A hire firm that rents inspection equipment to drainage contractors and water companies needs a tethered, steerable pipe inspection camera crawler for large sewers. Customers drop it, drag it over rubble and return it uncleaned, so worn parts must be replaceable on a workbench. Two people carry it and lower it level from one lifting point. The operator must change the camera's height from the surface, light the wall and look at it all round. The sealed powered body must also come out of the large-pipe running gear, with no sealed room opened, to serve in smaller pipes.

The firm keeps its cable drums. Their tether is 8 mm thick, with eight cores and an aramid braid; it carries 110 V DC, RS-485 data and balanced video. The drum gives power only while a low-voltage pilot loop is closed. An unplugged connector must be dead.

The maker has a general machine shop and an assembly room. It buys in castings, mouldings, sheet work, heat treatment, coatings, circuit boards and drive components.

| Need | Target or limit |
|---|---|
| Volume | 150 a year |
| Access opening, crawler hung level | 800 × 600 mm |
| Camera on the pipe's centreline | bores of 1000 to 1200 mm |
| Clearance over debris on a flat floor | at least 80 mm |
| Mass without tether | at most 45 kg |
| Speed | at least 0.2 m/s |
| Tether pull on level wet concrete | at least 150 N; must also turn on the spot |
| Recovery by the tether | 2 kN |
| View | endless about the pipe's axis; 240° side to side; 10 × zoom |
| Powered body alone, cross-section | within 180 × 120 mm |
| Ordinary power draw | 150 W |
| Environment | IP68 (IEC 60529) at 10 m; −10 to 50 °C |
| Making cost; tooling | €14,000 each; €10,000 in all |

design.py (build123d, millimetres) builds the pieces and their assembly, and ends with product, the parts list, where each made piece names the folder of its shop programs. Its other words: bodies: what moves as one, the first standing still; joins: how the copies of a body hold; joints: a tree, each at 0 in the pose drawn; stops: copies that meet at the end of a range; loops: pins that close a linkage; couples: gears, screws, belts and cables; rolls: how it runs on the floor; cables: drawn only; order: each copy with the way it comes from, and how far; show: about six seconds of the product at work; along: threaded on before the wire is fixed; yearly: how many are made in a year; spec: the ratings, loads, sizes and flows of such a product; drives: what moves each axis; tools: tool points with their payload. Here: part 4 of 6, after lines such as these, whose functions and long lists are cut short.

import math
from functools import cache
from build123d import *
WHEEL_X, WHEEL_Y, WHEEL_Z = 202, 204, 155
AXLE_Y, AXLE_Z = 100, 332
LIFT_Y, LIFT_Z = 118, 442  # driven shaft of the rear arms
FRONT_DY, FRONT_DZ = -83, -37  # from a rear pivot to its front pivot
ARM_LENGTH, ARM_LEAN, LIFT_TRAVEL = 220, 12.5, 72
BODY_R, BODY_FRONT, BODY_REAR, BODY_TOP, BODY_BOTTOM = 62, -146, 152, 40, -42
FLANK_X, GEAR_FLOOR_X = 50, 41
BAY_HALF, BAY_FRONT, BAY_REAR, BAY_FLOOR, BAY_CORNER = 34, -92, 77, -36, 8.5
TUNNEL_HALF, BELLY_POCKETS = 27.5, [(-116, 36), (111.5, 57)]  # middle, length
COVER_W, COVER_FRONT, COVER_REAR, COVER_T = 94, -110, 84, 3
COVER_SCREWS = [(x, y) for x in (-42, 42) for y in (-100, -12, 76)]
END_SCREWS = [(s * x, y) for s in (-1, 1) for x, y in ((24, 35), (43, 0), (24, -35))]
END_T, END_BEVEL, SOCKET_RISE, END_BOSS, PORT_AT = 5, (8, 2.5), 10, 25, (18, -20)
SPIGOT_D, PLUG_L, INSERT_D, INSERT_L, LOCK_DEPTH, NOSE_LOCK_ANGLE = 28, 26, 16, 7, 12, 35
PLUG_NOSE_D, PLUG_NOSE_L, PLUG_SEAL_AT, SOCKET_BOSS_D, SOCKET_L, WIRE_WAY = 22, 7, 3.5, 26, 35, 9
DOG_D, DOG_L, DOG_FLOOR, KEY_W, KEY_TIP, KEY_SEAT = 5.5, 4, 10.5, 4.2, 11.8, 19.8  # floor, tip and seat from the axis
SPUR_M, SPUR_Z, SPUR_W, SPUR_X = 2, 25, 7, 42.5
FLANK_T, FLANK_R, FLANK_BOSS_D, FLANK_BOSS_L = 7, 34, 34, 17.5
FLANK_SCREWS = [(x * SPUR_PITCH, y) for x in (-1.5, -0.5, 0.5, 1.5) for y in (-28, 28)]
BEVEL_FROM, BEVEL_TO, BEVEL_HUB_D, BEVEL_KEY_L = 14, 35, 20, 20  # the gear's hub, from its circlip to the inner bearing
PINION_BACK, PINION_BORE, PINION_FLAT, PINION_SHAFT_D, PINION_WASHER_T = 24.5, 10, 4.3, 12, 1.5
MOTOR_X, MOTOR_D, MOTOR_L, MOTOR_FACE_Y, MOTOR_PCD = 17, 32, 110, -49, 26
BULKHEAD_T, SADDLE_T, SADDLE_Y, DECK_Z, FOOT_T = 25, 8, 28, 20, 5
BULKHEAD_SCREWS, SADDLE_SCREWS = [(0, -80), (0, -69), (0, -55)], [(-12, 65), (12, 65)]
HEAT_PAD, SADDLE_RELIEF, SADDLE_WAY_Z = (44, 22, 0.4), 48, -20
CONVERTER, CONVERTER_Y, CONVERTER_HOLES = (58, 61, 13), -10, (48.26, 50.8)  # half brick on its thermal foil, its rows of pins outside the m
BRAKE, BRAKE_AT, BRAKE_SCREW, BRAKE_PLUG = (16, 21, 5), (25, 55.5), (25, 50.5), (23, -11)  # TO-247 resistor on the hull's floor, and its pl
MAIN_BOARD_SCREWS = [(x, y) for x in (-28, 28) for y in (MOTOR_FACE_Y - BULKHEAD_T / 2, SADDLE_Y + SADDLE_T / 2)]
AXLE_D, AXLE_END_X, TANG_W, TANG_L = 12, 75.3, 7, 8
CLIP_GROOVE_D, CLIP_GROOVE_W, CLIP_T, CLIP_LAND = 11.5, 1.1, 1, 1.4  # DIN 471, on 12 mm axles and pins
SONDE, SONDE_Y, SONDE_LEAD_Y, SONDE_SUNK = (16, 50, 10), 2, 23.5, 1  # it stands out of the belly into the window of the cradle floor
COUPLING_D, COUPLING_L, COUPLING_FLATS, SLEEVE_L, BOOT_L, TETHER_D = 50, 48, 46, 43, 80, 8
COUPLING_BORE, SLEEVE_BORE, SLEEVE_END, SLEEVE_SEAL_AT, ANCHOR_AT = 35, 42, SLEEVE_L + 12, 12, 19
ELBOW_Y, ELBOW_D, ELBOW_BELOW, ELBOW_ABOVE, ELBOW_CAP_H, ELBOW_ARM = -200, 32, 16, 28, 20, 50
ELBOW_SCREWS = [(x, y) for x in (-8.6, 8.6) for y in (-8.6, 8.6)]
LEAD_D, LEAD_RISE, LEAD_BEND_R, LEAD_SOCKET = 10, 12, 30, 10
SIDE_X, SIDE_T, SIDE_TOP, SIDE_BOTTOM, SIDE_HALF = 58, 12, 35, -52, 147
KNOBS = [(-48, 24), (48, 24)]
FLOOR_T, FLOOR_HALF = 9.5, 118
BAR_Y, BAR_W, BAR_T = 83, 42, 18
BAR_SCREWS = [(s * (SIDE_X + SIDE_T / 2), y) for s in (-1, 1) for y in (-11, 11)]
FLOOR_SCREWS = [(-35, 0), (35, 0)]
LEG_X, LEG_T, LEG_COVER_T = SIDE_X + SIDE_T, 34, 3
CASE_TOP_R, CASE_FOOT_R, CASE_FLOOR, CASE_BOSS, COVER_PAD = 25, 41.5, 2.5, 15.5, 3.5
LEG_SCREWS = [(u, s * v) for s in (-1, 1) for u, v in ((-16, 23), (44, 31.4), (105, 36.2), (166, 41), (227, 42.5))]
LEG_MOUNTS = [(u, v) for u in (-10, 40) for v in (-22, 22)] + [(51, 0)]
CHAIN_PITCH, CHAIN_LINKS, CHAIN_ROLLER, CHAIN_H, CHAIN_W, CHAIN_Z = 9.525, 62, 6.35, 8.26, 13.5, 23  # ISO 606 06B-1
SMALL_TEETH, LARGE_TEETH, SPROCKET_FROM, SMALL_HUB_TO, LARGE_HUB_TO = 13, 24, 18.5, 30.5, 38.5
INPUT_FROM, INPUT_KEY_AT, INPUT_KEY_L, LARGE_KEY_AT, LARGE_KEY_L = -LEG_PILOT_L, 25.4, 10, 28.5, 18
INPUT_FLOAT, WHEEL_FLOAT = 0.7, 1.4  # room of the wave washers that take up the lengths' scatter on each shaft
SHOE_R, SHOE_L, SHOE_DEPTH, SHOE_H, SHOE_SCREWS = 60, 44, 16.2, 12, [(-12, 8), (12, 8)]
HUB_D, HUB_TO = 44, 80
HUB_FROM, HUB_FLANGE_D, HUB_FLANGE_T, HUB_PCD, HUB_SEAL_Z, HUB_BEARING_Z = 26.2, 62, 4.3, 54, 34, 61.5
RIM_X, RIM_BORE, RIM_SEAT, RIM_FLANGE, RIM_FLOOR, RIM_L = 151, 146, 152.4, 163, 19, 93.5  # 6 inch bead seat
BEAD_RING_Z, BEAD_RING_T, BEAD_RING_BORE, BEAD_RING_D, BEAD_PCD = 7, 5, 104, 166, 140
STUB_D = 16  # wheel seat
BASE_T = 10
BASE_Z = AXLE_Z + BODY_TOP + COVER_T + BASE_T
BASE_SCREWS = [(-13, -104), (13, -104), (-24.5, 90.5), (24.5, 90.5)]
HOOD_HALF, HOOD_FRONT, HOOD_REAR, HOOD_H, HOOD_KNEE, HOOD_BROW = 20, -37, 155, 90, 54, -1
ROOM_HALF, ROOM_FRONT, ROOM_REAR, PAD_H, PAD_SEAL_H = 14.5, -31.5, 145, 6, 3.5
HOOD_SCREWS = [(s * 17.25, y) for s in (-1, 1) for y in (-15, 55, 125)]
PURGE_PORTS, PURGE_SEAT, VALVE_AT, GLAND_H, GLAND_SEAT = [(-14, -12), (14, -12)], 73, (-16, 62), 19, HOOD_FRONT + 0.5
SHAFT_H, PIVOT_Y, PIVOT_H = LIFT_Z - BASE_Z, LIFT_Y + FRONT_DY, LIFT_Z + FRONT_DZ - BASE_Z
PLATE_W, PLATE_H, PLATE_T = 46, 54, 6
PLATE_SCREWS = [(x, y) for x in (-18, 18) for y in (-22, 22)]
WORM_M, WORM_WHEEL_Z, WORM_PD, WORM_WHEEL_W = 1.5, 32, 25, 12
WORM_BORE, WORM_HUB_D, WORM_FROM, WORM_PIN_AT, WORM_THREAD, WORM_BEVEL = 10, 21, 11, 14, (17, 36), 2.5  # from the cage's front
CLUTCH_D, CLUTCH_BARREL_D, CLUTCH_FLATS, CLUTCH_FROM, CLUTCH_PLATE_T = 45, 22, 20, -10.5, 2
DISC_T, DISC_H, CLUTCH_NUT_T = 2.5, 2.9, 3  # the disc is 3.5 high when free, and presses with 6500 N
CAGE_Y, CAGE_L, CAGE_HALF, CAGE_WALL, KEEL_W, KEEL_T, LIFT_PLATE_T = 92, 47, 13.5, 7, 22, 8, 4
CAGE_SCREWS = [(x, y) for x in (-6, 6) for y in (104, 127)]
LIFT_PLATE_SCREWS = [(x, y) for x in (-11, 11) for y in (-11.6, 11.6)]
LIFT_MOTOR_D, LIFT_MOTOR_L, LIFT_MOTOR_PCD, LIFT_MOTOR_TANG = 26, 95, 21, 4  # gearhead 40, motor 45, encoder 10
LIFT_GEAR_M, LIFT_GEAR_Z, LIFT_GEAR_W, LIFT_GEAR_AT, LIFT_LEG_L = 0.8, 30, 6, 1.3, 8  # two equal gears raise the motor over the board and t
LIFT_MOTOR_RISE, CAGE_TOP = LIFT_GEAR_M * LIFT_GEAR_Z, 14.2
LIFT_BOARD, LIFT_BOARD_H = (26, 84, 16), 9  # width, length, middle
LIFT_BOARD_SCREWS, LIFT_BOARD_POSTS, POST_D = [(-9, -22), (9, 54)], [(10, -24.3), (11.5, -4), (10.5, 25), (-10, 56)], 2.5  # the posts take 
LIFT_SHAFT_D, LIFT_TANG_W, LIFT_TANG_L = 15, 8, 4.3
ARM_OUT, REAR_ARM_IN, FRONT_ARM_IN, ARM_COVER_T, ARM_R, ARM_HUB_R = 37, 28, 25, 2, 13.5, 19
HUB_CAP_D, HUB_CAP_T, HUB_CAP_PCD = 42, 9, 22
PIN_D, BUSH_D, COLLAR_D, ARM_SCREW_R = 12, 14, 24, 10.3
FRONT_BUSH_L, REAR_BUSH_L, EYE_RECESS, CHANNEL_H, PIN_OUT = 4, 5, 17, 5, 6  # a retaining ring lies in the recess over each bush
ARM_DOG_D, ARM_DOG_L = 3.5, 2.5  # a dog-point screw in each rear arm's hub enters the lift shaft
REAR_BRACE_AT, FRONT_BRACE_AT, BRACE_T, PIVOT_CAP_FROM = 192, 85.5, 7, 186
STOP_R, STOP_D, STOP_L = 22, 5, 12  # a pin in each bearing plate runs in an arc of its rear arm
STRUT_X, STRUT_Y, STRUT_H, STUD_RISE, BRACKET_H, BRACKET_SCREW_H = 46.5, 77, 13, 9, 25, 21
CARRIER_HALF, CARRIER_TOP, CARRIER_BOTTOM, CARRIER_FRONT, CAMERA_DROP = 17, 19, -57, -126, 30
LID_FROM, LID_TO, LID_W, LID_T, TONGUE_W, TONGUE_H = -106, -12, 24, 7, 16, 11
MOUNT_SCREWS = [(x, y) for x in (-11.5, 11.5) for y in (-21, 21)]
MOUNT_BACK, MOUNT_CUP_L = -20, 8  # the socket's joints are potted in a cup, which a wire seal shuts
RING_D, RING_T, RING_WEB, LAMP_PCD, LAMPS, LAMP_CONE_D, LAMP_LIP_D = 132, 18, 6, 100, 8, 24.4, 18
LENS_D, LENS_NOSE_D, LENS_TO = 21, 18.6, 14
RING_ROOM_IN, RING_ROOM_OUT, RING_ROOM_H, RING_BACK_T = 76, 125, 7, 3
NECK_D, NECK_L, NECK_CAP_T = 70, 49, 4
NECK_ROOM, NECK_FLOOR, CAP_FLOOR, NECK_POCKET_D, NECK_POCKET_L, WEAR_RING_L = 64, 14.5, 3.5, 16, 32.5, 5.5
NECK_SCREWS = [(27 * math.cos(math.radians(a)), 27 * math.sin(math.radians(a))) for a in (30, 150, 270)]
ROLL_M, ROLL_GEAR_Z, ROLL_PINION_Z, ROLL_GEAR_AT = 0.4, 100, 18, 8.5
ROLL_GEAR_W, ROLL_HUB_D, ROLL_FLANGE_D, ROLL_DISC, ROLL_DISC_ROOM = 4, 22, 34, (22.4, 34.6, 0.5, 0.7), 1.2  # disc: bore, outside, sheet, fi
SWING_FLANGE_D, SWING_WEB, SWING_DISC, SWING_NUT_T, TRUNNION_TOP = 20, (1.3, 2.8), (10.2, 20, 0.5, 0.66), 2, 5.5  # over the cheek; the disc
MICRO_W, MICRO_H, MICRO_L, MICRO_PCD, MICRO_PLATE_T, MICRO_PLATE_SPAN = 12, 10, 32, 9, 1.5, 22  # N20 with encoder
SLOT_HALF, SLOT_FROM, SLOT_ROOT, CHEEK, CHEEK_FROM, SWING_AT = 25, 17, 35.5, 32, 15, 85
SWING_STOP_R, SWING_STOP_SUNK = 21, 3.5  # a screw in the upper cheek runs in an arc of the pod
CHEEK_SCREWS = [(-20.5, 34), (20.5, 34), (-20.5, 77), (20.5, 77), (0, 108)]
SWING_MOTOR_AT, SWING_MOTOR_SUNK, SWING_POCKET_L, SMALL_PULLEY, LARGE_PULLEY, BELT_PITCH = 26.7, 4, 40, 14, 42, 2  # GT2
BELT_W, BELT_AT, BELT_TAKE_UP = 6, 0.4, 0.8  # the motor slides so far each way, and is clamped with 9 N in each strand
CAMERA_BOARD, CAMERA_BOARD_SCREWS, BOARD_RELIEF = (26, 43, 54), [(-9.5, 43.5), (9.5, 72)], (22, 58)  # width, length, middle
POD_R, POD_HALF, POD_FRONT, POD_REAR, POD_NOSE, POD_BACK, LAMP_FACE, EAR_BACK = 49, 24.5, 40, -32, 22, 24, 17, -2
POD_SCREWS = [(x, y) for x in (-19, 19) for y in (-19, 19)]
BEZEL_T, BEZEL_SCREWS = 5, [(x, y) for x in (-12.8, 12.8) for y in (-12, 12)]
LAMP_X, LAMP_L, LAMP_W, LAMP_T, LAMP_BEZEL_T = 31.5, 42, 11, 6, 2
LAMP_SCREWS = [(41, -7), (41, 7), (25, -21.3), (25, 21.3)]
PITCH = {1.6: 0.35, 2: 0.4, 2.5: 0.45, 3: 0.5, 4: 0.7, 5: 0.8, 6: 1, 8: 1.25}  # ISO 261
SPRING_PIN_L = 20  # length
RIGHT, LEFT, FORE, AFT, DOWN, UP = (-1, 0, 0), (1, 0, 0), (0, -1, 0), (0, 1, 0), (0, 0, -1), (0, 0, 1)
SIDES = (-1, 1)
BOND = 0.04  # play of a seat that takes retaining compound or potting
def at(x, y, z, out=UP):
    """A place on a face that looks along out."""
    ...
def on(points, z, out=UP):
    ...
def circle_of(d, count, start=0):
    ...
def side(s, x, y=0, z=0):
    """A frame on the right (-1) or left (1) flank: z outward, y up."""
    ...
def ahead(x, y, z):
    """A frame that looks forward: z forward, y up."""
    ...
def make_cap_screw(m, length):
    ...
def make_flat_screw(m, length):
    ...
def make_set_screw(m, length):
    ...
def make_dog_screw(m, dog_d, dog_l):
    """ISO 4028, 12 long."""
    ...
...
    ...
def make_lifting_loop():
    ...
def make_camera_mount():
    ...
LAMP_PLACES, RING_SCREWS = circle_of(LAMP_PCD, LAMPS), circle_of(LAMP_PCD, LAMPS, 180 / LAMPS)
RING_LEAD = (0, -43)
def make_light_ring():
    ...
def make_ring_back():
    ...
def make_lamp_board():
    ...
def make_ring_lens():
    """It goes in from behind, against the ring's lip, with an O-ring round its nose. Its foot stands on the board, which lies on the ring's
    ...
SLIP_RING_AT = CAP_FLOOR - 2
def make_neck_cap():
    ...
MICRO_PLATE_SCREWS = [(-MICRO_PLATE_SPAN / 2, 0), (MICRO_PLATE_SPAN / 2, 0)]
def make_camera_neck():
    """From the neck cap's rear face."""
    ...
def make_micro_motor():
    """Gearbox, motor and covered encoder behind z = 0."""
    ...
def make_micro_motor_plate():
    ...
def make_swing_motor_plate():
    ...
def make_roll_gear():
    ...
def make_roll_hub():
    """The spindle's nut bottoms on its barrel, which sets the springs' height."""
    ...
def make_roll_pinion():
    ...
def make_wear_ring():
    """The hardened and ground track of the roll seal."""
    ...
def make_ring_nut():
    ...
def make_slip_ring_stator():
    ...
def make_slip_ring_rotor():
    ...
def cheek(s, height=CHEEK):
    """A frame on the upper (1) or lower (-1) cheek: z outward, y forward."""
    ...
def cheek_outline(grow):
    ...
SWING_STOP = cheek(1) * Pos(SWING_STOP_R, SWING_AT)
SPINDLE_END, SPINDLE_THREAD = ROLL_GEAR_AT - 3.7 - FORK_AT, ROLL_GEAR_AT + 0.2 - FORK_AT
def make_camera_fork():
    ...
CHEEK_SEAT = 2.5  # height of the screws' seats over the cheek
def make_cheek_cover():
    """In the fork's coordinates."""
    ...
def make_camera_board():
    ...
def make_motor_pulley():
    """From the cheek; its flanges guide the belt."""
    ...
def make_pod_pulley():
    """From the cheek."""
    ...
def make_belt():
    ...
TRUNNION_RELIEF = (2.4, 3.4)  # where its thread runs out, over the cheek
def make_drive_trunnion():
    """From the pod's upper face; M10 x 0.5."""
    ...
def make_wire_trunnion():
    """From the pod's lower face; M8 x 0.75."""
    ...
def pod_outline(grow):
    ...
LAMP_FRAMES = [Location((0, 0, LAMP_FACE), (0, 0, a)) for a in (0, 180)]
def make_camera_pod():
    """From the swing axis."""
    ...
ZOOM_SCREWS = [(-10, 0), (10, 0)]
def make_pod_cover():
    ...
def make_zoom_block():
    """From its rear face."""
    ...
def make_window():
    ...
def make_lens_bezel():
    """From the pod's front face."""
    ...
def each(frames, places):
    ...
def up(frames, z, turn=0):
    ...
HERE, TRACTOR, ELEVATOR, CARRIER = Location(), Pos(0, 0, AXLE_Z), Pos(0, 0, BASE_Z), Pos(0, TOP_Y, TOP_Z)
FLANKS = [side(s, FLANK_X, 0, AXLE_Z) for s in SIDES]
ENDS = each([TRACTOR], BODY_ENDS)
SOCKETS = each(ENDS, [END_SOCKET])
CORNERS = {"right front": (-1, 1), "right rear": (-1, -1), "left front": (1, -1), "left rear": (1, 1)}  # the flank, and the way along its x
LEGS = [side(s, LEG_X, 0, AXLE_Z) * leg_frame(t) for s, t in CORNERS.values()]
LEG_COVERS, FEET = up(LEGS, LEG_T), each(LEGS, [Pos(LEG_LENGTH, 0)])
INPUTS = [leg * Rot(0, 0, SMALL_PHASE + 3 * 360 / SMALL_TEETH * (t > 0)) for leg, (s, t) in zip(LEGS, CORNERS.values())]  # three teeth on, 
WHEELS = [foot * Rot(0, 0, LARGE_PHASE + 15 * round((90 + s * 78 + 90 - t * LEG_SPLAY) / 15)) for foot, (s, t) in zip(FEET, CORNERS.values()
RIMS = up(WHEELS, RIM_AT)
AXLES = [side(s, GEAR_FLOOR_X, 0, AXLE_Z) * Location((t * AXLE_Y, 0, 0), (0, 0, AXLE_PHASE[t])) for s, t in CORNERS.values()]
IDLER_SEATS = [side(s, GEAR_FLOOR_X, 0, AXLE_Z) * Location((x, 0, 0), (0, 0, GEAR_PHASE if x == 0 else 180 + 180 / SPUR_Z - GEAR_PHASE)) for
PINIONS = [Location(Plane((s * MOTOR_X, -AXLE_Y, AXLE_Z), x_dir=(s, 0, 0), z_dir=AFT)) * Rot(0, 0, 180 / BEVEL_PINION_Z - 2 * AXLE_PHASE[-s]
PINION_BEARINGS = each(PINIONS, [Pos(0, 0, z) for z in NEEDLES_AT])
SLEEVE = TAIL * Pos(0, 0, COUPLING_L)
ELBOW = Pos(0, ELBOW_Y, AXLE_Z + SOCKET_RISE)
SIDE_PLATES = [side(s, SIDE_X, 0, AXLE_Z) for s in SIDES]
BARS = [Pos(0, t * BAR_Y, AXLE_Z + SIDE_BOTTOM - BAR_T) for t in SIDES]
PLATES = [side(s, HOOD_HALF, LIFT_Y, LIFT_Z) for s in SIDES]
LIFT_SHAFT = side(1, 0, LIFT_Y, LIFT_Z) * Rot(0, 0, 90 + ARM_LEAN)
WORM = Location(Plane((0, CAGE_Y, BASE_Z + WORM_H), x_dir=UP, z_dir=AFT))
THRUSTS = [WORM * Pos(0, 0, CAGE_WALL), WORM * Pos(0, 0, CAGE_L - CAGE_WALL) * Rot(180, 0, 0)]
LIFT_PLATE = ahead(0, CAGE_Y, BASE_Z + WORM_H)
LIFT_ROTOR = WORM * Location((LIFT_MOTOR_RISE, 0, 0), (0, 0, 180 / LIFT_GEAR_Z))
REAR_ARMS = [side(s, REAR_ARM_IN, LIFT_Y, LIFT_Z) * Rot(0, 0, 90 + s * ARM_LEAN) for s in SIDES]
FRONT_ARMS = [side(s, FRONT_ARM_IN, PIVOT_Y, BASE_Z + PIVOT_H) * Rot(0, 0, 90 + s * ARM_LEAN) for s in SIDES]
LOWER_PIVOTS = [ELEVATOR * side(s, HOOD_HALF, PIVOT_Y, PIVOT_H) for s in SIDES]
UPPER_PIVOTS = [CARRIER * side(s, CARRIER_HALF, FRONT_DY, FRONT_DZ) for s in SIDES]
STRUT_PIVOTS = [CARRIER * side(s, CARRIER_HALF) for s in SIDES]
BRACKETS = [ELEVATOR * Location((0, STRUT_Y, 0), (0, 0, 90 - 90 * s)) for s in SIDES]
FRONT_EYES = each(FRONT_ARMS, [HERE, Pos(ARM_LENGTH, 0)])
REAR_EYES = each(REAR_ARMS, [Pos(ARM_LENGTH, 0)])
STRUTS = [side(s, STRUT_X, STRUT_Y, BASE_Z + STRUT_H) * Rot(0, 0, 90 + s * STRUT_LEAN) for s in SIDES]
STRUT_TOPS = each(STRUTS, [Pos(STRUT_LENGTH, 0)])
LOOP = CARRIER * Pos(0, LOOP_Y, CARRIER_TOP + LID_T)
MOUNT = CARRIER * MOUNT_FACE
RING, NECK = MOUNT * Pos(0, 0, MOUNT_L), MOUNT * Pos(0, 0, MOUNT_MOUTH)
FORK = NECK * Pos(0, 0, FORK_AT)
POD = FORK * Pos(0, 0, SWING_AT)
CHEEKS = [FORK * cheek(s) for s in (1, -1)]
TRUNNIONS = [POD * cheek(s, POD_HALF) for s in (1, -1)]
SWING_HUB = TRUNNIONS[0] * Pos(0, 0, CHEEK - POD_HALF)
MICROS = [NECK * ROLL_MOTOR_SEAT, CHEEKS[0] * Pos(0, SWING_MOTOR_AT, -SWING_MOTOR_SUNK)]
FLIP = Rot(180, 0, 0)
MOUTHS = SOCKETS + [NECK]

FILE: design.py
PLUGS = up(MOUTHS, -PLUG_L)


def made(material, finish, folder=None, **more):
    return {"folder": folder, "material": material, "finish": finish, **more}


def bought(name, material, finish, grams=None, **more):
    return {"bought": name, "material": material, "finish": finish, **({"grams": grams} if grams else {}), **more}


def thread(male, d, pitch, place, start, end):
    return {"male": male, "d": d, "pitch": pitch, "from": (place * Pos(0, 0, start)).position, "to": (place * Pos(0, 0, end)).position}


def face_threads(pcd, holes, m, start):
    return [thread(False, m, PITCH[m], p, 0, -2 * m) for p in on(circle_of(pcd, holes, start), 0)]


ALU, INOX, STEEL, BRASS = "aluminium 6061-T6", "stainless steel 316", "alloy steel 42CrMo4", "brass C360"
SHAFT_STEEL = "stainless steel 420"  # wherever a lip seal runs, on a track that is hardened and plunge-ground
BLACK, BRIGHT = "#1d1c1e anodised aluminium", "stainless steel"
DRIVE_MOTOR = "DC planetary gear motor 32 mm, 36 V 50 W, 4500 rpm, 74:1, 5.5 N m, with encoder and suppression"
LIFT_MOTOR = "DC planetary gear motor 26 mm, 36 V 12 W, 4500 rpm, 139:1, 1.8 N m, with encoder and suppression"
MICRO_MOTOR = "micro metal gear motor N20, 12 V high power, 380:1, 0.12 N m, with covered quadrature encoder and suppression"
GAS_STRUT = "stainless gas spring 4/12, stroke 80, length 262, 70 N, ball sockets"
LOCKED, SEALED_HEAD, SEALED_THREAD = " with locking patch", " self-sealing with an O-ring under the head", " with thread sealant"  # patch, O-ring and sealant come on the screw and are not drawn
SLIP_RING = "capsule slip ring 8 mm, 12 ways, 2 A"
NEEDLE_BEARING, THRUST_BEARING = "drawn cup needle bearing HK1210, 12 x 16 x 10", "needle thrust bearing AXK1024 with two washers AS1024, 10 x 24 x 4"

# name: (shape, places, what it is)
COPIES = {}


def piece(name, shape, places, entry):
    if "folder" in entry:
        entry["folder"] = entry["folder"] or name.lower().replace(" ", "_")
    COPIES[name] = (shape, places, entry)


def screws(name, standard, m, length, places, kind=""):
    shape = {"ISO4762": make_cap_screw, "ISO10642": make_flat_screw, "ISO4026": make_set_screw}[standard]
    piece(name, lambda: shape(m, length), places, bought(f"{standard} M{m}x{length}{kind}", INOX, BRIGHT))


def bearings(name, number, places):
    listed = number != 6700
    title = f"BEARING {number}" if listed else "ball bearing 6700-2RS, 10 x 15 x 4"
    piece(name + " inner ring", lambda: make_inner_ring(number), places, bought(title, "steel", "steel"))
    piece(name + " outer ring", lambda: make_outer_ring(number), places, bought(title, "steel", "steel"))


def lip_seals(name, d, outside, width, places):
    """Each lip faces the water, and a shoulder behind the seal takes its pressure."""
    piece(name, lambda: make_lip_seal(d, outside, width), places, bought(f"rotary shaft seal {d} x {outside} x {width}, short pressure lip, nbr, 10 bar", "rubber NBR", "black rubber"))


def o_rings(name, bore_d, cord, places):
    piece(name, lambda: make_o_ring(bore_d, cord), places, bought(f"ORING {bore_d}x{cord}", "rubber NBR", "black rubber"))


def laid_o_rings(name, outline, grow, cord, places):
    bore_d = round(outline(grow).face().outer_wire().length / math.pi - cord)
    piece(name, lambda: make_laid_o_ring(outline, grow, cord), places, bought(f"O-ring, bore {bore_d}, cord {cord}, laid in its groove", "rubber NBR", "black rubber"))


def disc_springs(name, title, size, places):
    piece(name, lambda: make_disc_spring(*size), places, bought(f"{title}, {size[1]} x {size[0]} x {size[2]}", "spring steel", "blackened steel"))


def wave_washers(name, bore_d, outside, sheet, room, places):
    """Free, each is twice as high as its room; it is drawn a tenth into the face on either side."""
    piece(name, lambda: make_wave_washer(bore_d, outside, sheet, room + 0.2), up(places, -0.1), bought(f"wave spring washer {bore_d} x {outside} x {sheet}, three waves", "spring steel", "blackened steel", flexible=True))


def keys(name, form, width, length, places):
    ends = {"A": SlotOverall, "B": Rectangle}[form]
    piece(name, lambda: make_key(width, length, ends), places, bought(f"parallel key DIN6885 {form} {width} x {width} x {length}", "steel C45", "steel"))


# tractor
piece("Tractor body", make_tractor_body, [TRACTOR], made(BRASS, "brass"))
piece("Top cover", make_top_cover, up([TRACTOR], BODY_TOP), made(INOX, BRIGHT))
laid_o_rings("Top cover O-ring", bay_outline, 2.8, 1.5, up([TRACTOR], BODY_TOP - 0.575))
screws("Top cover screw", "ISO10642", 3, 8, each([TRACTOR], on(COVER_SCREWS, BODY_TOP + COVER_T)))
piece("Flank cover", make_flank_cover, FLANKS, made(ALU, "aluminium"))
laid_o_rings("Flank cover O-ring", gear_room_outline, 2.5, 1.5, up(FLANKS, -0.575))
screws("Flank cover screw", "ISO10642", 4, 12, each(FLANKS, on(FLANK_SCREWS, FLANK_T)))
piece("End plate", make_end_plate, ENDS, made(INOX, BRIGHT))
laid_o_rings("End plate O-ring", tunnel_outline, 2.8, 1.5, up(ENDS, -0.575))
screws("End plate screw", "ISO4762", 3, 8, each(ENDS, on(END_SCREWS, END_T - 2)))
screws("Test port screw", "ISO4762", 4, 5, each(ENDS, [at(*PORT_AT, END_T)]), SEALED_HEAD)
piece("Plug lock screw", lambda: make_dog_screw(8, DOG_D, DOG_L), each(MOUTHS, [LOCK * Pos(0, 0, DOG_FLOOR + 12)]), bought("set screw ISO4028 M8 x 12, dog point, A4-80" + LOCKED, INOX, BRIGHT, threads=[thread(True, 8, 1.25, HERE, 0, DOG_L - 12)]))
screws("Plug key screw", "ISO4762", 4, 8, each(MOUTHS, [KEY * Pos(0, 0, KEY_SEAT)]), LOCKED)
piece("Socket insert", make_socket_insert, PLUGS, bought("connector insert 16 mm, 8 sprung gold pins, 5 A 150 V", "PBT-GF30", "black plastic", 3))
piece("Plug insert", make_plug_insert, each(PLUGS, [FLIP]), bought("connector insert 16 mm, 8 gold pads in touch-proof wells, 5 A 150 V", "PBT-GF30", "#8a8f3c plastic", 3))
o_rings("Plug O-ring", 19.5, 1.5, up(PLUGS, PLUG_SEAL_AT))
piece("Front axle", make_front_axle, AXLES[::2], made(SHAFT_STEEL, BRIGHT))
piece("Rear axle", make_rear_axle, AXLES[1::2], made(SHAFT_STEEL, BRIGHT))
bearings("Axle inner bearing", 6901, up(AXLES, -6))
bearings("Axle outer bearing", 6001, up(AXLES, FLANK_X - GEAR_FLOOR_X))
lip_seals("Axle seal", 12, 22, 7, up(AXLES, FLANK_X - GEAR_FLOOR_X + FLANK_BOSS_L - 7.5))
keys("Axle key", "B", 4, AXLE_KEY_L, each(AXLES, [Pos(AXLE_D / 2 - 2.5, 0, AXLE_KEY_AT)]))
piece("Axle gear", make_axle_gear, up(AXLES, SPUR_X - GEAR_FLOOR_X), made(STEEL, "blackened steel"))
piece("Idler gear", make_idler_gear, up(IDLER_SEATS, SPUR_X - GEAR_FLOOR_X - 0.2), made(STEEL, "blackened steel"))
piece("Idler bush", make_idler_bush, up(IDLER_SEATS, 0.5), made("phosphor bronze", "bronze"))
piece("Idler pin", lambda: make_dowel(10, 20), up(IDLER_SEATS, -6), bought("ISO2338 10x20", "steel", "steel"))
piece("Bevel gear", make_bevel_gear, up(AXLES[::2], MOTOR_X - GEAR_FLOOR_X), bought("straight bevel gear, module 1.5, 30 teeth, hardened, bore 12, keyway 4, 21 long", "steel C45", "blackened steel"))
keys("Bevel key", "A", 4, BEVEL_KEY_L, each(AXLES[::2], [Pos(AXLE_D / 2 - 2.5, 0, BEVEL_KEY_AT)]))
piece("Bevel circlip", make_circlip, up(AXLES[::2], BEVEL_CLIP_AT + CLIP_GROOVE_W - CLIP_T), bought("circlip DIN471 12 x 1", "spring steel", "blackened steel", flexible=True))
piece("Bevel pinion", make_bevel_pinion, PINIONS, bought("straight bevel pinion, module 1.5, 15 teeth, hardened, D bore 10", "steel C45", "blackened steel"))
piece("Pinion shaft", make_pinion_shaft, PINIONS, made("case-hardening steel 16MnCr5", "steel"))
piece("Pinion washer", lambda: make_tube(PINION_SHAFT_D + 0.2, 18, PINION_WASHER_T), up(PINIONS, PINION_BACK), bought("sintered bronze thrust washer 12 x 18 x 1.5", "sintered bronze", "bronze"))
piece("Pinion bearing cup", make_needle_bearing_cup, PINION_BEARINGS, bought(NEEDLE_BEARING, "case-hardened sheet steel", "steel", 2.53))
piece("Pinion bearing needles", make_needle_bearing_needles, PINION_BEARINGS, bought(NEEDLE_BEARING, "bearing steel 100Cr6 needles in a steel cage", "steel", 2.07))
piece("Drive motor", make_drive_motor, each([TRACTOR], MOTOR_FACES), bought(DRIVE_MOTOR, "steel", "blackened steel", 430, threads=face_threads(MOTOR_PCD, 4, 3, 45)))
piece("Drive motor shaft", lambda: make_motor_shaft(6, 20, 2.4), each(PINIONS, [Pos(0, 0, AXLE_Y + MOTOR_FACE_Y) * FLIP]), bought(DRIVE_MOTOR, "steel", "steel", 6))
screws("Drive motor screw", "ISO4762", 3, 25, up(each([TRACTOR], MOTOR_SCREWS), -5), LOCKED)
piece("Motor bulkhead", make_motor_bulkhead, [TRACTOR], made(ALU, "aluminium"))
piece("Motor saddle", make_motor_saddle, [TRACTOR], made(ALU, "aluminium"))
screws("Motor foot screw", "ISO4762", 3, 8, each([TRACTOR], on(BULKHEAD_SCREWS + SADDLE_SCREWS, BAY_FLOOR + FOOT_T)))
piece("Converter", make_converter, up([TRACTOR], BAY_FLOOR), bought("half-brick DC converter with base plate and thermal foil, 66 to 160 V in, 36 V 300 W out", "aluminium", "black plastic", 110))
piece("Converter board", make_converter_board, up([TRACTOR], BAY_FLOOR + CONVERTER[2]), made("FR4", "green plastic"))
CONVERTER_SEATS = each([TRACTOR], on(CONVERTER_SCREWS, BAY_FLOOR + CONVERTER[2] + 1.6))
piece("Converter washer", lambda: make_tube(3.2, 7, 0.5), CONVERTER_SEATS, bought("ISO7089 M3", INOX, BRIGHT))
screws("Converter screw", "ISO4762", 3, 18, up(CONVERTER_SEATS, 0.5))
piece("Brake resistor", make_brake_resistor, up([TRACTOR], BAY_FLOOR), bought("thick-film power resistor TO-247, 22 ohm, 100 W, insulated back", "alumina", "black plastic", 7))
screws("Brake resistor screw", "ISO4762", 3, 8, [TRACTOR * at(*BRAKE_SCREW, BAY_FLOOR + BRAKE[2])], LOCKED)
piece("Heat pad", lambda: make_block(*HEAT_PAD[:2], 0.5), [TRACTOR * HEAT_PAD_SEAT], bought("self-adhesive thermal gap pad 0.5 mm, 3 W/m K", "silicone rubber", "grey rubber"))
piece("Sonde coil", lambda: make_block(*SONDE), [TRACTOR * at(0, SONDE_Y, BODY_BOTTOM + SONDE_SUNK, DOWN)], bought("potted sonde coil on ferrite, 33 kHz, 1 mH, 0.5 W", "ferrite", "black plastic", 30))
piece("Desiccant pack", lambda: make_block(14, 50, 9), [TRACTOR * Pos(-14, 110, -TUNNEL_HALF)], bought("silica gel sachet 5 g", "paper", "white plastic", 6))
piece("Tractor board", make_tractor_board, up([TRACTOR], DECK_Z), made("FR4", "green plastic"))
screws("Tractor board screw", "ISO4762", 3, 6, each([TRACTOR], on(MAIN_BOARD_SCREWS, DECK_Z + 1.6)))
piece("Tether coupling", make_tether_coupling, SOCKETS[1:], made(INOX, BRIGHT))
piece("Coupling sleeve", make_coupling_sleeve, [SLEEVE], made(INOX, BRIGHT))
o_rings("Sleeve O-ring", 39.5, 1.5, up([SLEEVE], SLEEVE_SEAL_AT))
screws("Sleeve screw", "ISO4026", 4, 5, up([SLEEVE * SLEEVE_SCREW], -0.5), LOCKED)
piece("Anchor pin", lambda: make_dowel(8, 40), [SOCKETS[1] * ANCHOR], bought("hardened dowel pin ISO8734 8 x 40, type C1", "stainless steel 420", BRIGHT))
piece("Tether gland", make_tether_gland, up([SLEEVE], SLEEVE_END), bought("brass cable gland M16 x 1.5, cable 5 to 9 mm, IP68, with O-ring", "brass", "nickel-plated", 26, threads=[thread(True, 16, 1.5, HERE, 0, -6)]))
piece("Tether boot", make_tether_boot, up([SLEEVE], SLEEVE_L), made("rubber NBR", "black rubber"))
piece("Elbow spigot", make_elbow_spigot, SOCKETS[:1], made(INOX, BRIGHT))
piece("Elbow body", make_elbow_body, [ELBOW], made(INOX, BRIGHT))
screws("Elbow port screw", "ISO4026", 5, 5, [ELBOW * ELBOW_PORT * Pos(0, 0, -2.5)], SEALED_THREAD)
o_rings("Elbow O-ring", 14, 1.5, up([ELBOW], ELBOW_ABOVE - 0.575))
piece("Elbow cap", make_elbow_cap, up([ELBOW], ELBOW_ABOVE), made(ALU, BLACK))
screws("Elbow cap screw", "ISO4762", 3, 20, each([ELBOW], on(ELBOW_SCREWS, ELBOW_ABOVE + ELBOW_CAP_H - 5)))
piece("Lead tube", make_lead_tube, [Pos(LEAD_START)], made(INOX, BRIGHT))
piece("Lead ferrule", lambda: make_tube(LEAD_D + 0.2, 15, 2), [Pos(LEAD_START) * at(0, LEAD_SOCKET, 0, AFT)], bought("spacer ring 10.2 x 15 x 2", INOX, BRIGHT))

# cradle and wheels
piece("Side plate", make_side_plate, SIDE_PLATES, made(ALU, BLACK))
piece("Clamp screw", make_knob, each(SIDE_PLATES, on(KNOBS, SIDE_T)), bought("thumb screw M8 x 12, head 20, hexagon socket", INOX, "blackened steel", threads=[thread(True, 8, 1.25, HERE, 0, -12)]))
piece("Cross bar", make_cross_bar, BARS, made(ALU, BLACK))
screws("Cross bar screw", "ISO4762", 5, 20, each(BARS, on(BAR_SCREWS, 6, DOWN)))
piece("Cradle floor", make_cradle_floor, up([TRACTOR], SIDE_BOTTOM), made(ALU, BLACK))
screws("Floor screw", "ISO10642", 5, 20, each(BARS, on(FLOOR_SCREWS, BAR_T + FLOOR_T)))
piece("Leg", make_leg, LEGS, made(ALU, BLACK))
screws("Leg screw", "ISO4762", 5, 16, each(LEGS, on(LEG_MOUNTS, 5.5 - SIDE_T, DOWN)))
piece("Leg cover", make_leg_cover, LEG_COVERS, made(ALU, BLACK))
laid_o_rings("Leg cover O-ring", case_outline, -0.575, 1.5, up(LEG_COVERS, -1.7))
screws("Leg cover screw", "ISO4762", 3, 8, each(LEG_COVERS, on(LEG_SCREWS, LEG_COVER_T)))
piece("Input shaft", make_input_shaft, INPUTS, made(SHAFT_STEEL, BRIGHT))
bearings("Input inner bearing", 6803, up(LEGS, CASE_BOSS - 5))
bearings("Input outer bearing", 6802, up(LEGS, SMALL_HUB_TO))
lip_seals("Input seal", 17, 25, 4, each(LEGS, [Pos(0, 0, 9.5) * FLIP]))
wave_washers("Input wave washer", 15.2, 22, 0.25, INPUT_FLOAT, up(INPUTS, SPROCKET_FROM - INPUT_FLOAT))
keys("Sprocket key", "B", 5, INPUT_KEY_L, each(INPUTS, [Pos(4.5, 0, INPUT_KEY_AT)]))
keys("Large sprocket key", "A", 6, LARGE_KEY_L, each(WHEELS, [Pos(6.5, 0, LARGE_KEY_AT)]))
piece("Small sprocket", make_small_sprocket, INPUTS, bought("sprocket 06B-1, 13 teeth, bore 15, keyway 5", "steel C45", "steel"))
piece("Large sprocket", make_large_sprocket, WHEELS, bought("sprocket 06B-1, 24 teeth, hub 20 long, bore 20, keyway 6", "steel C45", "steel"))
piece("Chain", make_chain, up(LEGS, CHAIN_Z), bought("roller chain 06B-1, simplex, 62 pitches, riveted endless", "steel", "grey steel", 240))
piece("Chain shoe", make_chain_shoe, each(LEGS, [SHOE * Pos(0, 0, CASE_BOSS)]), made("acetal (POM)", "white plastic"))
piece("Shoe washer", lambda: make_tube(4.3, 9, 0.8), each(LEGS, on(SHOE_BOLTS, CASE_BOSS + SHOE_H)), bought("ISO7089 M4", INOX, BRIGHT))
screws("Shoe screw", "ISO4762", 4, 20, each(LEGS, on(SHOE_BOLTS, CASE_BOSS + SHOE_H + 0.8)), LOCKED)
piece("Wheel shaft", make_wheel_shaft, WHEELS, made(SHAFT_STEEL, BRIGHT))
bearings("Wheel inner bearing", 6004, up(FEET, CASE_BOSS - 12))
bearings("Wheel outer bearing", 6804, up(FEET, HUB_BEARING_Z))
wave_washers("Wheel wave washer", 26.4, 31.6, 0.4, WHEEL_FLOAT, up(FEET, HUB_BEARING_Z + 7))
piece("Shaft spacer", make_shaft_spacer, up(FEET, LARGE_HUB_TO), made(ALU, "aluminium"))
piece("Hub housing", make_hub_housing, up(FEET, HUB_FROM), made(ALU, "aluminium"))
o_rings("Hub O-ring", 41.5, 1.5, up(FEET, HUB_SEAL_Z))
screws("Hub housing screw", "ISO10642", 3, 8, each(LEGS, on(HUB_SCREWS, HUB_FROM, DOWN)), LOCKED)
lip_seals("Wheel seal", 20, 35, 7, up(FEET, HUB_TO - 7.5))
keys("Wheel key", "A", 5, 16, each(RIMS, [Pos(STUB_D / 2 - 3, 0, 9.3)]))
piece("Rim", make_rim, RIMS, made(ALU, BLACK, threads=[thread(False, 8, 1, VALVE_SEAT, 0, (RIM_BORE - RIM_SEAT) / 2)]))
piece("Bead ring", make_bead_ring, up(RIMS, BEAD_RING_Z), made(ALU, BLACK))
screws("Bead ring screw, thread lock", "ISO4762", 4, 8, each(RIMS, on(circle_of(BEAD_PCD, 6), BEAD_RING_Z + 3.5, DOWN)), LOCKED)
piece("Tyre", make_tyre, [side(s, WHEEL_X, s * t * WHEEL_Y, WHEEL_Z) for s, t in CORNERS.values()], bought("pneumatic tyre 13 x 5.00-6, turf tread, tubeless, 130 kg", "rubber NR", "#2b2a28 rubber", 1250))
piece("Tyre valve", make_valve, each(RIMS, [VALVE_SEAT]), bought("screw-in tyre valve M8 x 1" + SEALED_THREAD, "brass", "nickel-plated", 8, threads=[thread(True, 8, 1, HERE, -0.6, -3.5)]))
piece("Wheel washer", lambda: make_tube(8.4, 24, 2), up(RIMS, RIM_FLOOR), bought("large washer ISO7093 M8, 8.4 x 24 x 2", INOX, BRIGHT))
screws("Wheel screw", "ISO4762", 8, 16, up(RIMS, RIM_FLOOR + 2), LOCKED)

# elevator
piece("Elevator base", make_elevator_base, [ELEVATOR], made(ALU, BLACK))
screws("Base screw", "ISO4762", 4, 16, each([ELEVATOR], on(BASE_SCREWS, -4)))
laid_o_rings("Housing O-ring", room_outline, -0.575, 1.5, up([ELEVATOR], PAD_SEAL_H))
piece("Elevator housing", make_elevator_housing, [ELEVATOR], made(ALU, BLACK, threads=[thread(False, 10, 1, side(s, HOOD_HALF, PIVOT_Y, PIVOT_H), 0, -LOWER_THREAD) for s in SIDES]))
screws("Housing screw", "ISO4762", 3, 12, each([ELEVATOR], on(HOOD_SCREWS + BRACKET_BOLTS, -6, DOWN)))
screws("Purge screw", "ISO4762", 4, 6, each([ELEVATOR], on(PURGE_PORTS, PURGE_SEAT)), SEALED_HEAD)
piece("Relief valve", lambda: make_tube(1, 12 - BOND, 3), [ELEVATOR * side(-1, HOOD_HALF - 3, *VALVE_AT)], bought("cartridge pressure relief valve 12 mm", "brass", "brass"))
piece("Lead gland", make_gland, [ELEVATOR * ahead(0, GLAND_SEAT, GLAND_H)], bought("tube gland M12 x 1.5 for 10 mm tube, with ferrule and O-ring", INOX, BRIGHT, threads=[thread(True, 12, 1.5, HERE, 0, -5)]))
piece("Bearing plate", make_bearing_plate, PLATES, made(ALU, BLACK))
o_rings("Bearing plate O-ring", 33.5, 1.5, up(PLATES, 0.575))
screws("Bearing plate screw", "ISO4762", 3, 8, each(PLATES, on(PLATE_SCREWS, PLATE_T - 3)), SEALED_THREAD)

piece("Lift stop pin", lambda: make_dowel(STOP_D, STOP_L), [plate * Pos(pin) for plate, pin in zip(PLATES, STOP_PINS)], bought(f"hardened dowel pin ISO8734 {STOP_D} x {STOP_L}, type C1", "stainless steel 420", BRIGHT))
bearings("Lift bearing", 6802, up(PLATES, ROOM_HALF - HOOD_HALF))
lip_seals("Lift seal", 15, 24, 5, up(PLATES, PLATE_T - 5))
piece("Lift excluder", lambda: make_tube(LIFT_SHAFT_D, 28, 2), up(PLATES, PLATE_T), bought("PTFE washer 15 x 28 x 2", "PTFE", "black plastic"))
piece("Lift shaft", make_lift_shaft, [LIFT_SHAFT], made(SHAFT_STEEL, BRIGHT))
keys("Lift key", "A", 4, 20, [LIFT_SHAFT * Pos(LIFT_SHAFT_D / 2 - 2.5, 0, 1)])
piece("Clutch hub", make_clutch_hub, [LIFT_SHAFT], made(STEEL, "blackened steel", threads=[thread(True, CLUTCH_BARREL_D, 1, HERE, *CLUTCH_THREAD)]))
piece("Clutch plate", make_clutch_plate, up([LIFT_SHAFT], WORM_WHEEL_W / 2), made(INOX, BRIGHT))
disc_springs("Clutch spring", "disc spring DIN2093 A 45", (CLUTCH_BARREL_D + 0.4, CLUTCH_D, DISC_T, DISC_H), up([LIFT_SHAFT], DISC_AT))
piece("Clutch nut", lambda: make_thin_nut(CLUTCH_BARREL_D, 27, CLUTCH_NUT_T), up([LIFT_SHAFT], DISC_AT + DISC_H), bought("thin nut M22 x 1, 27 across flats, thread lock", "steel", "zinc steel", threads=[thread(False, CLUTCH_BARREL_D, 1, HERE, 0, CLUTCH_NUT_T)]))
piece("Worm wheel", make_worm_wheel, [side(1, 0, LIFT_Y, LIFT_Z) * Rot(0, 0, -90)], bought("throated worm wheel, module 1.5, 32 teeth, right hand, face 12, bore 22", "phosphor bronze", "bronze"))
piece("Worm", make_worm, [WORM], made(STEEL, "steel"))
piece("Worm shaft", make_worm_shaft, [WORM], made(STEEL, "steel"))
piece("Worm pin", make_spring_pin_pin, [WORM * WORM_PIN * Pos(0, 0, (SPRING_PIN_L - WORM_HUB_D) / 2)], bought("slotted spring pin ISO 8752 3 x 20, heavy duty, 6.32 kN", "spring steel", "oiled spring steel", 0.662, flexible=True))
bearings("Worm bearing", 6800, [WORM, WORM * Pos(0, 0, CAGE_L - 5)])
piece("Worm thrust washer", lambda: make_tube(WORM_BORE + 0.2, 24, 1), THRUSTS, bought(THRUST_BEARING, "steel", "steel", 3))
piece("Worm thrust bearing", lambda: make_tube(WORM_BORE + 0.04, 24, 2.96), up(THRUSTS, 1.04), bought(THRUST_BEARING, "steel", "steel", 6))
piece("Worm cage", make_worm_cage, [Pos(0, CAGE_Y, BASE_Z + WORM_H)], made(ALU, "aluminium"))
screws("Cage screw", "ISO4762", 4, 10, each([ELEVATOR], on(CAGE_SCREWS, 4.5 - BASE_T, DOWN)), SEALED_HEAD)
piece("Lift motor plate", make_lift_motor_plate, [LIFT_PLATE], made(ALU, "aluminium"))
screws("Lift plate screw", "ISO4762", 2.5, 16, each([LIFT_PLATE], on(LIFT_PLATE_SCREWS, LIFT_PLATE_FACE)), LOCKED)
piece("Lift motor", make_lift_motor, [LIFT_PLATE * Pos(0, LIFT_MOTOR_RISE, LIFT_PLATE_FACE) * FLIP], bought(LIFT_MOTOR, "steel", "blackened steel", 220, threads=face_threads(LIFT_MOTOR_PCD, 4, 2.5, 0)))
piece("Lift motor shaft", lambda: make_motor_shaft(6, 11, LIFT_PLATE_FACE - LIFT_GEAR_AT - LIFT_GEAR_W, LIFT_MOTOR_TANG), up([LIFT_ROTOR], -LIFT_PLATE_FACE), bought(LIFT_MOTOR, "steel", "steel", 3))
screws("Lift motor screw", "ISO10642", 2.5, 8, each([LIFT_PLATE], on(LIFT_MOTOR_SCREWS, LIFT_LEG_L, DOWN)), LOCKED)
piece("Lift gear", make_lift_gear, up([LIFT_ROTOR, WORM], -LIFT_GEAR_AT - LIFT_GEAR_W), made(STEEL, "blackened steel"))
piece("Elevator board", make_elevator_board, up([ELEVATOR], LIFT_BOARD_H), made("FR4", "green plastic"))
screws("Elevator board screw", "ISO4762", 2.5, 6, each([ELEVATOR], on(LIFT_BOARD_SCREWS, LIFT_BOARD_H + 1.6)))
piece("Rear arm", make_rear_arm, REAR_ARMS, made(ALU, BLACK))
piece("Arm lock screw", lambda: make_dog_screw(5, ARM_DOG_D, ARM_DOG_L), up(each(REAR_ARMS, [ARM_LOCK]), LIFT_SHAFT_D / 2 - ARM_DOG_L + 12 - ARM_HUB_R),
      bought("set screw ISO4028 M5 x 12, dog point, A4-80" + LOCKED, INOX, BRIGHT, threads=[thread(True, 5, 0.8, HERE, 0, ARM_DOG_L - 12)]))
piece("Hub cap", make_hub_cap, up(REAR_ARMS, REAR_ARM_T), made(ALU, BLACK))
screws("Hub cap screw", "ISO4762", 4, 12, each(REAR_ARMS, on(circle_of(HUB_CAP_PCD, 4, 45), REAR_ARM_T + HUB_CAP_T - 4)), LOCKED)
piece("Pivot cap", make_pivot_cap, up(REAR_ARMS, REAR_ARM_T - ARM_COVER_T), made(ALU, BLACK))
screws("Pivot cap screw", "ISO10642", 2.5, 8, each(REAR_ARMS, on(PIVOT_CAP_SCREWS, REAR_ARM_T)))
piece("Rear brace", make_rear_brace, [Location((0, LIFT_Y, LIFT_Z), (ARM_LEAN, 0, 0)) * Pos(0, 0, REAR_BRACE_AT)], made(ALU, BLACK))
screws("Rear brace screw", "ISO10642", 3, 16, each(REAR_ARMS, on(REAR_BRACE_SCREWS, REAR_ARM_T)))
piece("Rear arm bush", lambda: make_tube(PIN_D, BUSH_D + 0.06, REAR_BUSH_L), REAR_EYES, bought(f"polymer plain bush 12 x 14 x {REAR_BUSH_L}", "acetal (POM)", "grey plastic"))
piece("Front arm", make_front_arm, FRONT_ARMS, made(ALU, BLACK))
piece("Arm cover", make_arm_cover, up(FRONT_ARMS, FRONT_ARM_T), made(ALU, BLACK))
screws("Arm cover screw", "ISO10642", 2.5, 8, each(FRONT_ARMS, on(ARM_COVER_SCREWS, FRONT_ARM_T + ARM_COVER_T)))
piece("Front brace", make_front_brace, [Location((0, PIVOT_Y, BASE_Z + PIVOT_H), (ARM_LEAN, 0, 0)) * Pos(0, 0, FRONT_BRACE_AT)], made(ALU, BLACK))
screws("Front brace screw", "ISO10642", 2.5, 16, each(FRONT_ARMS, on(FRONT_BRACE_SCREWS, FRONT_ARM_T + ARM_COVER_T)))
piece("Front arm bush", lambda: make_tube(PIN_D, BUSH_D + 0.06, FRONT_BUSH_L), FRONT_EYES, bought(f"polymer plain bush 12 x 14 x {FRONT_BUSH_L}", "acetal (POM)", "grey plastic"))
piece("Pivot ring", make_inverted_ring, up(FRONT_EYES, FRONT_BUSH_L + CLIP_GROOVE_W - CLIP_T) + up(REAR_EYES, REAR_BUSH_L + CLIP_GROOVE_W - CLIP_T), bought("inverted retaining ring (circlip) AV 12 x 1, stainless", "stainless steel 420", BRIGHT, flexible=True))
piece("Lower pivot", make_lower_pivot, LOWER_PIVOTS, made(INOX, BRIGHT, threads=[thread(True, 10, 1, HERE, -1.5, -LOWER_THREAD)]))
piece("Upper pivot", make_upper_pivot, UPPER_PIVOTS, made(INOX, BRIGHT, threads=[thread(True, 10, 1, HERE, -1.5, -UPPER_THREAD)]))
piece("Strut pivot", make_strut_pivot, STRUT_PIVOTS, made(INOX, BRIGHT, threads=[thread(True, 10, 1, HERE, -1.5, -STRUT_THREAD)]))
piece("Strut bracket", make_strut_bracket, BRACKETS, made(INOX, BRIGHT))
screws("Bracket screw", "ISO4762", 3, 18, up(each(BRACKETS, [BRACKET_SCREW]), -BRACKET_SUNK), SEALED_THREAD)
piece("Ball stud", make_ball_stud, STRUTS + STRUT_TOPS, bought("ball stud 8 mm, M5, with locking patch", INOX, BRIGHT, 4, threads=[thread(True, 5, 0.8, HERE, -STUD_RISE, -STUD_RISE - 7.5)]))
piece("Strut socket", make_strut_socket, STRUTS, bought(GAS_STRUT, INOX, BRIGHT, 10))
piece("Strut tube", make_strut_tube, STRUTS, bought(GAS_STRUT, "steel", "black paint", 50))
piece("Strut rod", make_strut_rod, STRUT_TOPS, bought(GAS_STRUT, INOX, "chrome", 26))
piece("Head carrier", make_head_carrier, [CARRIER], made(ALU, BLACK, threads=[thread(False, 10, 1, side(s, CARRIER_HALF, y, z), 0, -depth) for s in SIDES for y, z, depth in ((0, 0, STRUT_THREAD + 2), (FRONT_DY, FRONT_DZ, UPPER_THREAD))]))
piece("Carrier lid", make_carrier_lid, up([CARRIER], CARRIER_TOP), made(INOX, BRIGHT))
screws("Lid screw", "ISO4762", 4, 12, up(each([CARRIER], LID_SCREW_SEATS), -4))
piece("Lifting loop", make_lifting_loop, [LOOP], made(INOX, BRIGHT))
piece("Loop nut", lambda: make_thin_nut(6, 10, 3), [CARRIER * p for z in (CARRIER_TOP + LID_T, CARRIER_TOP - TONGUE_H - 3) for p in on(LOOP_LEGS, z)], bought("ISO4035 M6", INOX, BRIGHT))

# light ring and camera
piece("Camera mount", make_camera_mount, [MOUNT], made(ALU, "aluminium"))
piece("Light ring", make_light_ring, [RING], made(ALU, "aluminium"))
screws("Mount screw", "ISO10642", 4, 35, each([RING], on(MOUNT_SCREWS, RING_WEB)))
piece("Ring lens", make_ring_lens, each([RING], on(LAMP_PLACES, 0)), bought("LED collimator lens 21 mm with sealing step, 40 degrees", "PC", "white plastic"))
o_rings("Lens O-ring", 18.5, 1.5, each([RING], on(LAMP_PLACES, LENS_TO - 1)))
piece("Lamp board", make_lamp_board, up([RING], RING_BACK_T), made("FR4", "white plastic"))
piece("Ring back", make_ring_back, [RING], made(ALU, "aluminium"))
o_rings("Ring outer O-ring", 123.2, 1, up([RING], 1.5))
o_rings("Ring inner O-ring", 75.8, 1, up([RING], 1.5))
screws("Ring back screw", "ISO10642", 3, 10, each([RING], on(RING_SCREWS, 0, DOWN)), SEALED_HEAD)
piece("Wire seal", make_wire_seal, up(LOWER_PIVOTS, WIRE_SEAL_AT) + [RING * Pos(RING_LEAD), MOUNT * Pos(0, 0, MOUNT_BACK)], bought("cable seal for a 5.5 mm cavity, cable 2.2 to 3 mm", "silicone rubber", "black rubber"))
piece("Neck cap", make_neck_cap, [NECK], made(ALU, "aluminium"))
o_rings("Neck O-ring", 61.4, 1.5, up([NECK], 5.7))
screws("Neck screw", "ISO10642", 3, 20, each([NECK], on(NECK_SCREWS, 0, DOWN)), SEALED_HEAD)
piece("Camera neck", make_camera_neck, [NECK], made(INOX, BRIGHT))
bearings("Roll bearing", 6803, [NECK * Pos(0, 0, z) for z in (NECK_FLOOR, NECK_L - 10)])
lip_seals("Roll seal", 20, 28, 4, up([NECK], NECK_L - 4.5))
piece("Camera motor", make_micro_motor, MICROS, bought(MICRO_MOTOR, "steel", "steel", 11, threads=[thread(False, 1.6, PITCH[1.6], p, 0, -2) for p in on(circle_of(MICRO_PCD, 2), 0)]))
piece("Camera motor shaft", lambda: make_motor_shaft(3, 10, 1), MICROS, bought(MICRO_MOTOR, "steel", "steel"))
piece("Camera motor plate", make_micro_motor_plate, MICROS[:1], made(ALU, "aluminium"))
piece("Swing motor plate", make_swing_motor_plate, MICROS[1:], made(ALU, "aluminium"))
piece("Camera motor screw", lambda: make_flat_screw(1.6, 3), each(MICROS, on(circle_of(MICRO_PCD, 2), MICRO_PLATE_T)), bought("countersunk screw M1.6 x 3" + LOCKED, INOX, BRIGHT, threads=[thread(True, 1.6, PITCH[1.6], HERE, -1, -3)]))
screws("Camera plate screw", "ISO10642", 2, 5, each(MICROS[:1], on(MICRO_PLATE_SCREWS, MICRO_PLATE_T)))
screws("Swing plate screw", "ISO4762", 2, 5, each(MICROS[1:], on(MICRO_PLATE_SCREWS, MICRO_PLATE_T)), LOCKED)
piece("Roll pinion", make_roll_pinion, up(MICROS[:1], 2), made(BRASS, "brass"))
piece("Roll gear", make_roll_gear, up([NECK], ROLL_GEAR_AT), made(BRASS, "brass"))
piece("Roll hub", make_roll_hub, up([NECK], ROLL_GEAR_AT), made(INOX, BRIGHT))
disc_springs("Roll clutch spring", "disc spring for ball bearings", ROLL_DISC, [NECK * Pos(0, 0, ROLL_GEAR_AT + ROLL_DISC_ROOM - k * ROLL_DISC[2]) * FLIP for k in range(2)])
piece("Spindle nut", make_ring_nut, up([NECK], ROLL_GEAR_AT - 3), bought("slotted ring nut M15 x 0.75, 26 x 3, thread lock", INOX, BRIGHT, threads=[thread(False, 15, 0.75, HERE, 0, 3)]))
piece("Slip ring stator", make_slip_ring_stator, up([NECK], SLIP_RING_AT), bought(SLIP_RING, "PBT-GF30", "black plastic", 4))
piece("Slip ring rotor", make_slip_ring_rotor, up([NECK], SLIP_RING_AT), bought(SLIP_RING, "PBT-GF30", "black plastic", 1))
piece("Camera fork", make_camera_fork, [FORK], made(ALU, "aluminium", threads=[thread(True, 15, 0.75, HERE, SPINDLE_END, SPINDLE_THREAD - 0.6)]))
piece("Wear ring", make_wear_ring, up([FORK], -WEAR_RING_L), made(SHAFT_STEEL, BRIGHT))
piece("Upper cheek cover", make_cheek_cover, [FORK], made(ALU, "#3a3632 anodised aluminium", "cheek_cover"))
piece("Lower cheek cover", make_cheek_cover, up([FORK], 0, 180), made(ALU, "aluminium", "cheek_cover"))
laid_o_rings("Cheek O-ring", cheek_outline, 1.7, 1, up(CHEEKS, -0.375))
screws("Cheek screw", "ISO4762", 2.5, 8, each(CHEEKS, on(CHEEK_SCREWS, CHEEK_SEAT)))
piece("Camera board", make_camera_board, up(CHEEKS[1:], -1), made("FR4", "green plastic"))
screws("Camera board screw", "ISO4762", 2, 4, each(CHEEKS[1:], on(CAMERA_BOARD_SCREWS, 0.6)))
screws("Swing stop screw", "ISO4762", 3, 6, [FORK * SWING_STOP * Pos(0, 0, -SWING_STOP_SUNK)], LOCKED)
bearings("Swing bearing", 6700, up(TRUNNIONS, CHEEK - POD_HALF - 4))
piece("Drive trunnion", make_drive_trunnion, TRUNNIONS[:1], made(INOX, BRIGHT, threads=[thread(True, 10, 0.5, Pos(0, 0, CHEEK - POD_HALF), TRUNNION_RELIEF[1], TRUNNION_TOP)]))
screws("Trunnion screw", "ISO10642", 3, 20, up([SWING_HUB], TRUNNION_TOP), SEALED_HEAD)
piece("Wire trunnion", make_wire_trunnion, TRUNNIONS[1:], made(INOX, BRIGHT, threads=[thread(True, 8, 0.75, HERE, -1.2, -6)]))
o_rings("Trunnion O-ring", 8.3, 1, up(TRUNNIONS, 1.7))
piece("Motor pulley", make_motor_pulley, up(MICROS[1:], SWING_MOTOR_SUNK), bought("timing pulley GT2, 14 teeth, 6 mm belt, D bore 3", "aluminium", "aluminium"))
piece("Pod pulley", make_pod_pulley, [SWING_HUB], bought("timing pulley GT2, 42 teeth, 6 mm belt, no flanges, hard anodised, bore 10 with both faces recessed", "aluminium", "aluminium"))
disc_springs("Swing clutch spring", "disc spring DIN2093 C 20", SWING_DISC, up([SWING_HUB], SWING_WEB[1]))
piece("Swing clutch nut", lambda: make_thin_nut(10, 13, SWING_NUT_T), up([SWING_HUB], SWING_WEB[1] + SWING_DISC[3]), bought("thin nut M10 x 0.5, 13 across flats, thread lock", "brass", "nickel-plated", threads=[thread(False, 10, 0.5, HERE, 0, SWING_NUT_T)]))
piece("Swing belt", make_belt, up(MICROS[1:], SWING_MOTOR_SUNK + BELT_AT, 90), bought("timing belt GT2, 174 long, 6 wide", "rubber", "black rubber"))
piece("Camera pod", make_camera_pod, [POD], made(ALU, "aluminium", threads=[thread(False, 8, 0.75, cheek(-1, POD_HALF), 0, -6.5)]))
piece("Zoom block", make_zoom_block, up([POD], POD_REAR), bought("block camera, 10 x optical zoom, autofocus, 12 V 3 W", "PC", "black plastic", 90, threads=[thread(False, 2.5, 0.45, p, 0, -6) for p in on(ZOOM_SCREWS, 0, DOWN)]))
piece("Pod cover", make_pod_cover, [POD * at(0, 0, POD_REAR, DOWN)], made(ALU, "aluminium"))
laid_o_rings("Pod O-ring", pod_outline, 1.7, 1, up([POD], POD_REAR + 0.375))
screws("Pod cover screw", "ISO10642", 2.5, 8, each([POD], on(POD_SCREWS + ZOOM_SCREWS, POD_REAR - 3, DOWN)), SEALED_HEAD)
o_rings("Window O-ring", 24.5, 1.5, up([POD], POD_FRONT - 3.575))
piece("Lens window", make_window, up([POD], POD_FRONT - 3), bought("sapphire window 27.8 x 3", "glass", "clear", 7))
piece("Lens bezel", make_lens_bezel, up([POD], POD_FRONT), made(INOX, BRIGHT))
screws("Bezel screw", "ISO4762", 2, 6, each([POD], on(BEZEL_SCREWS, POD_FRONT + BEZEL_T - 2)) + each(each([POD], LAMP_FRAMES), on(LAMP_SCREWS, LAMP_BEZEL_T)))
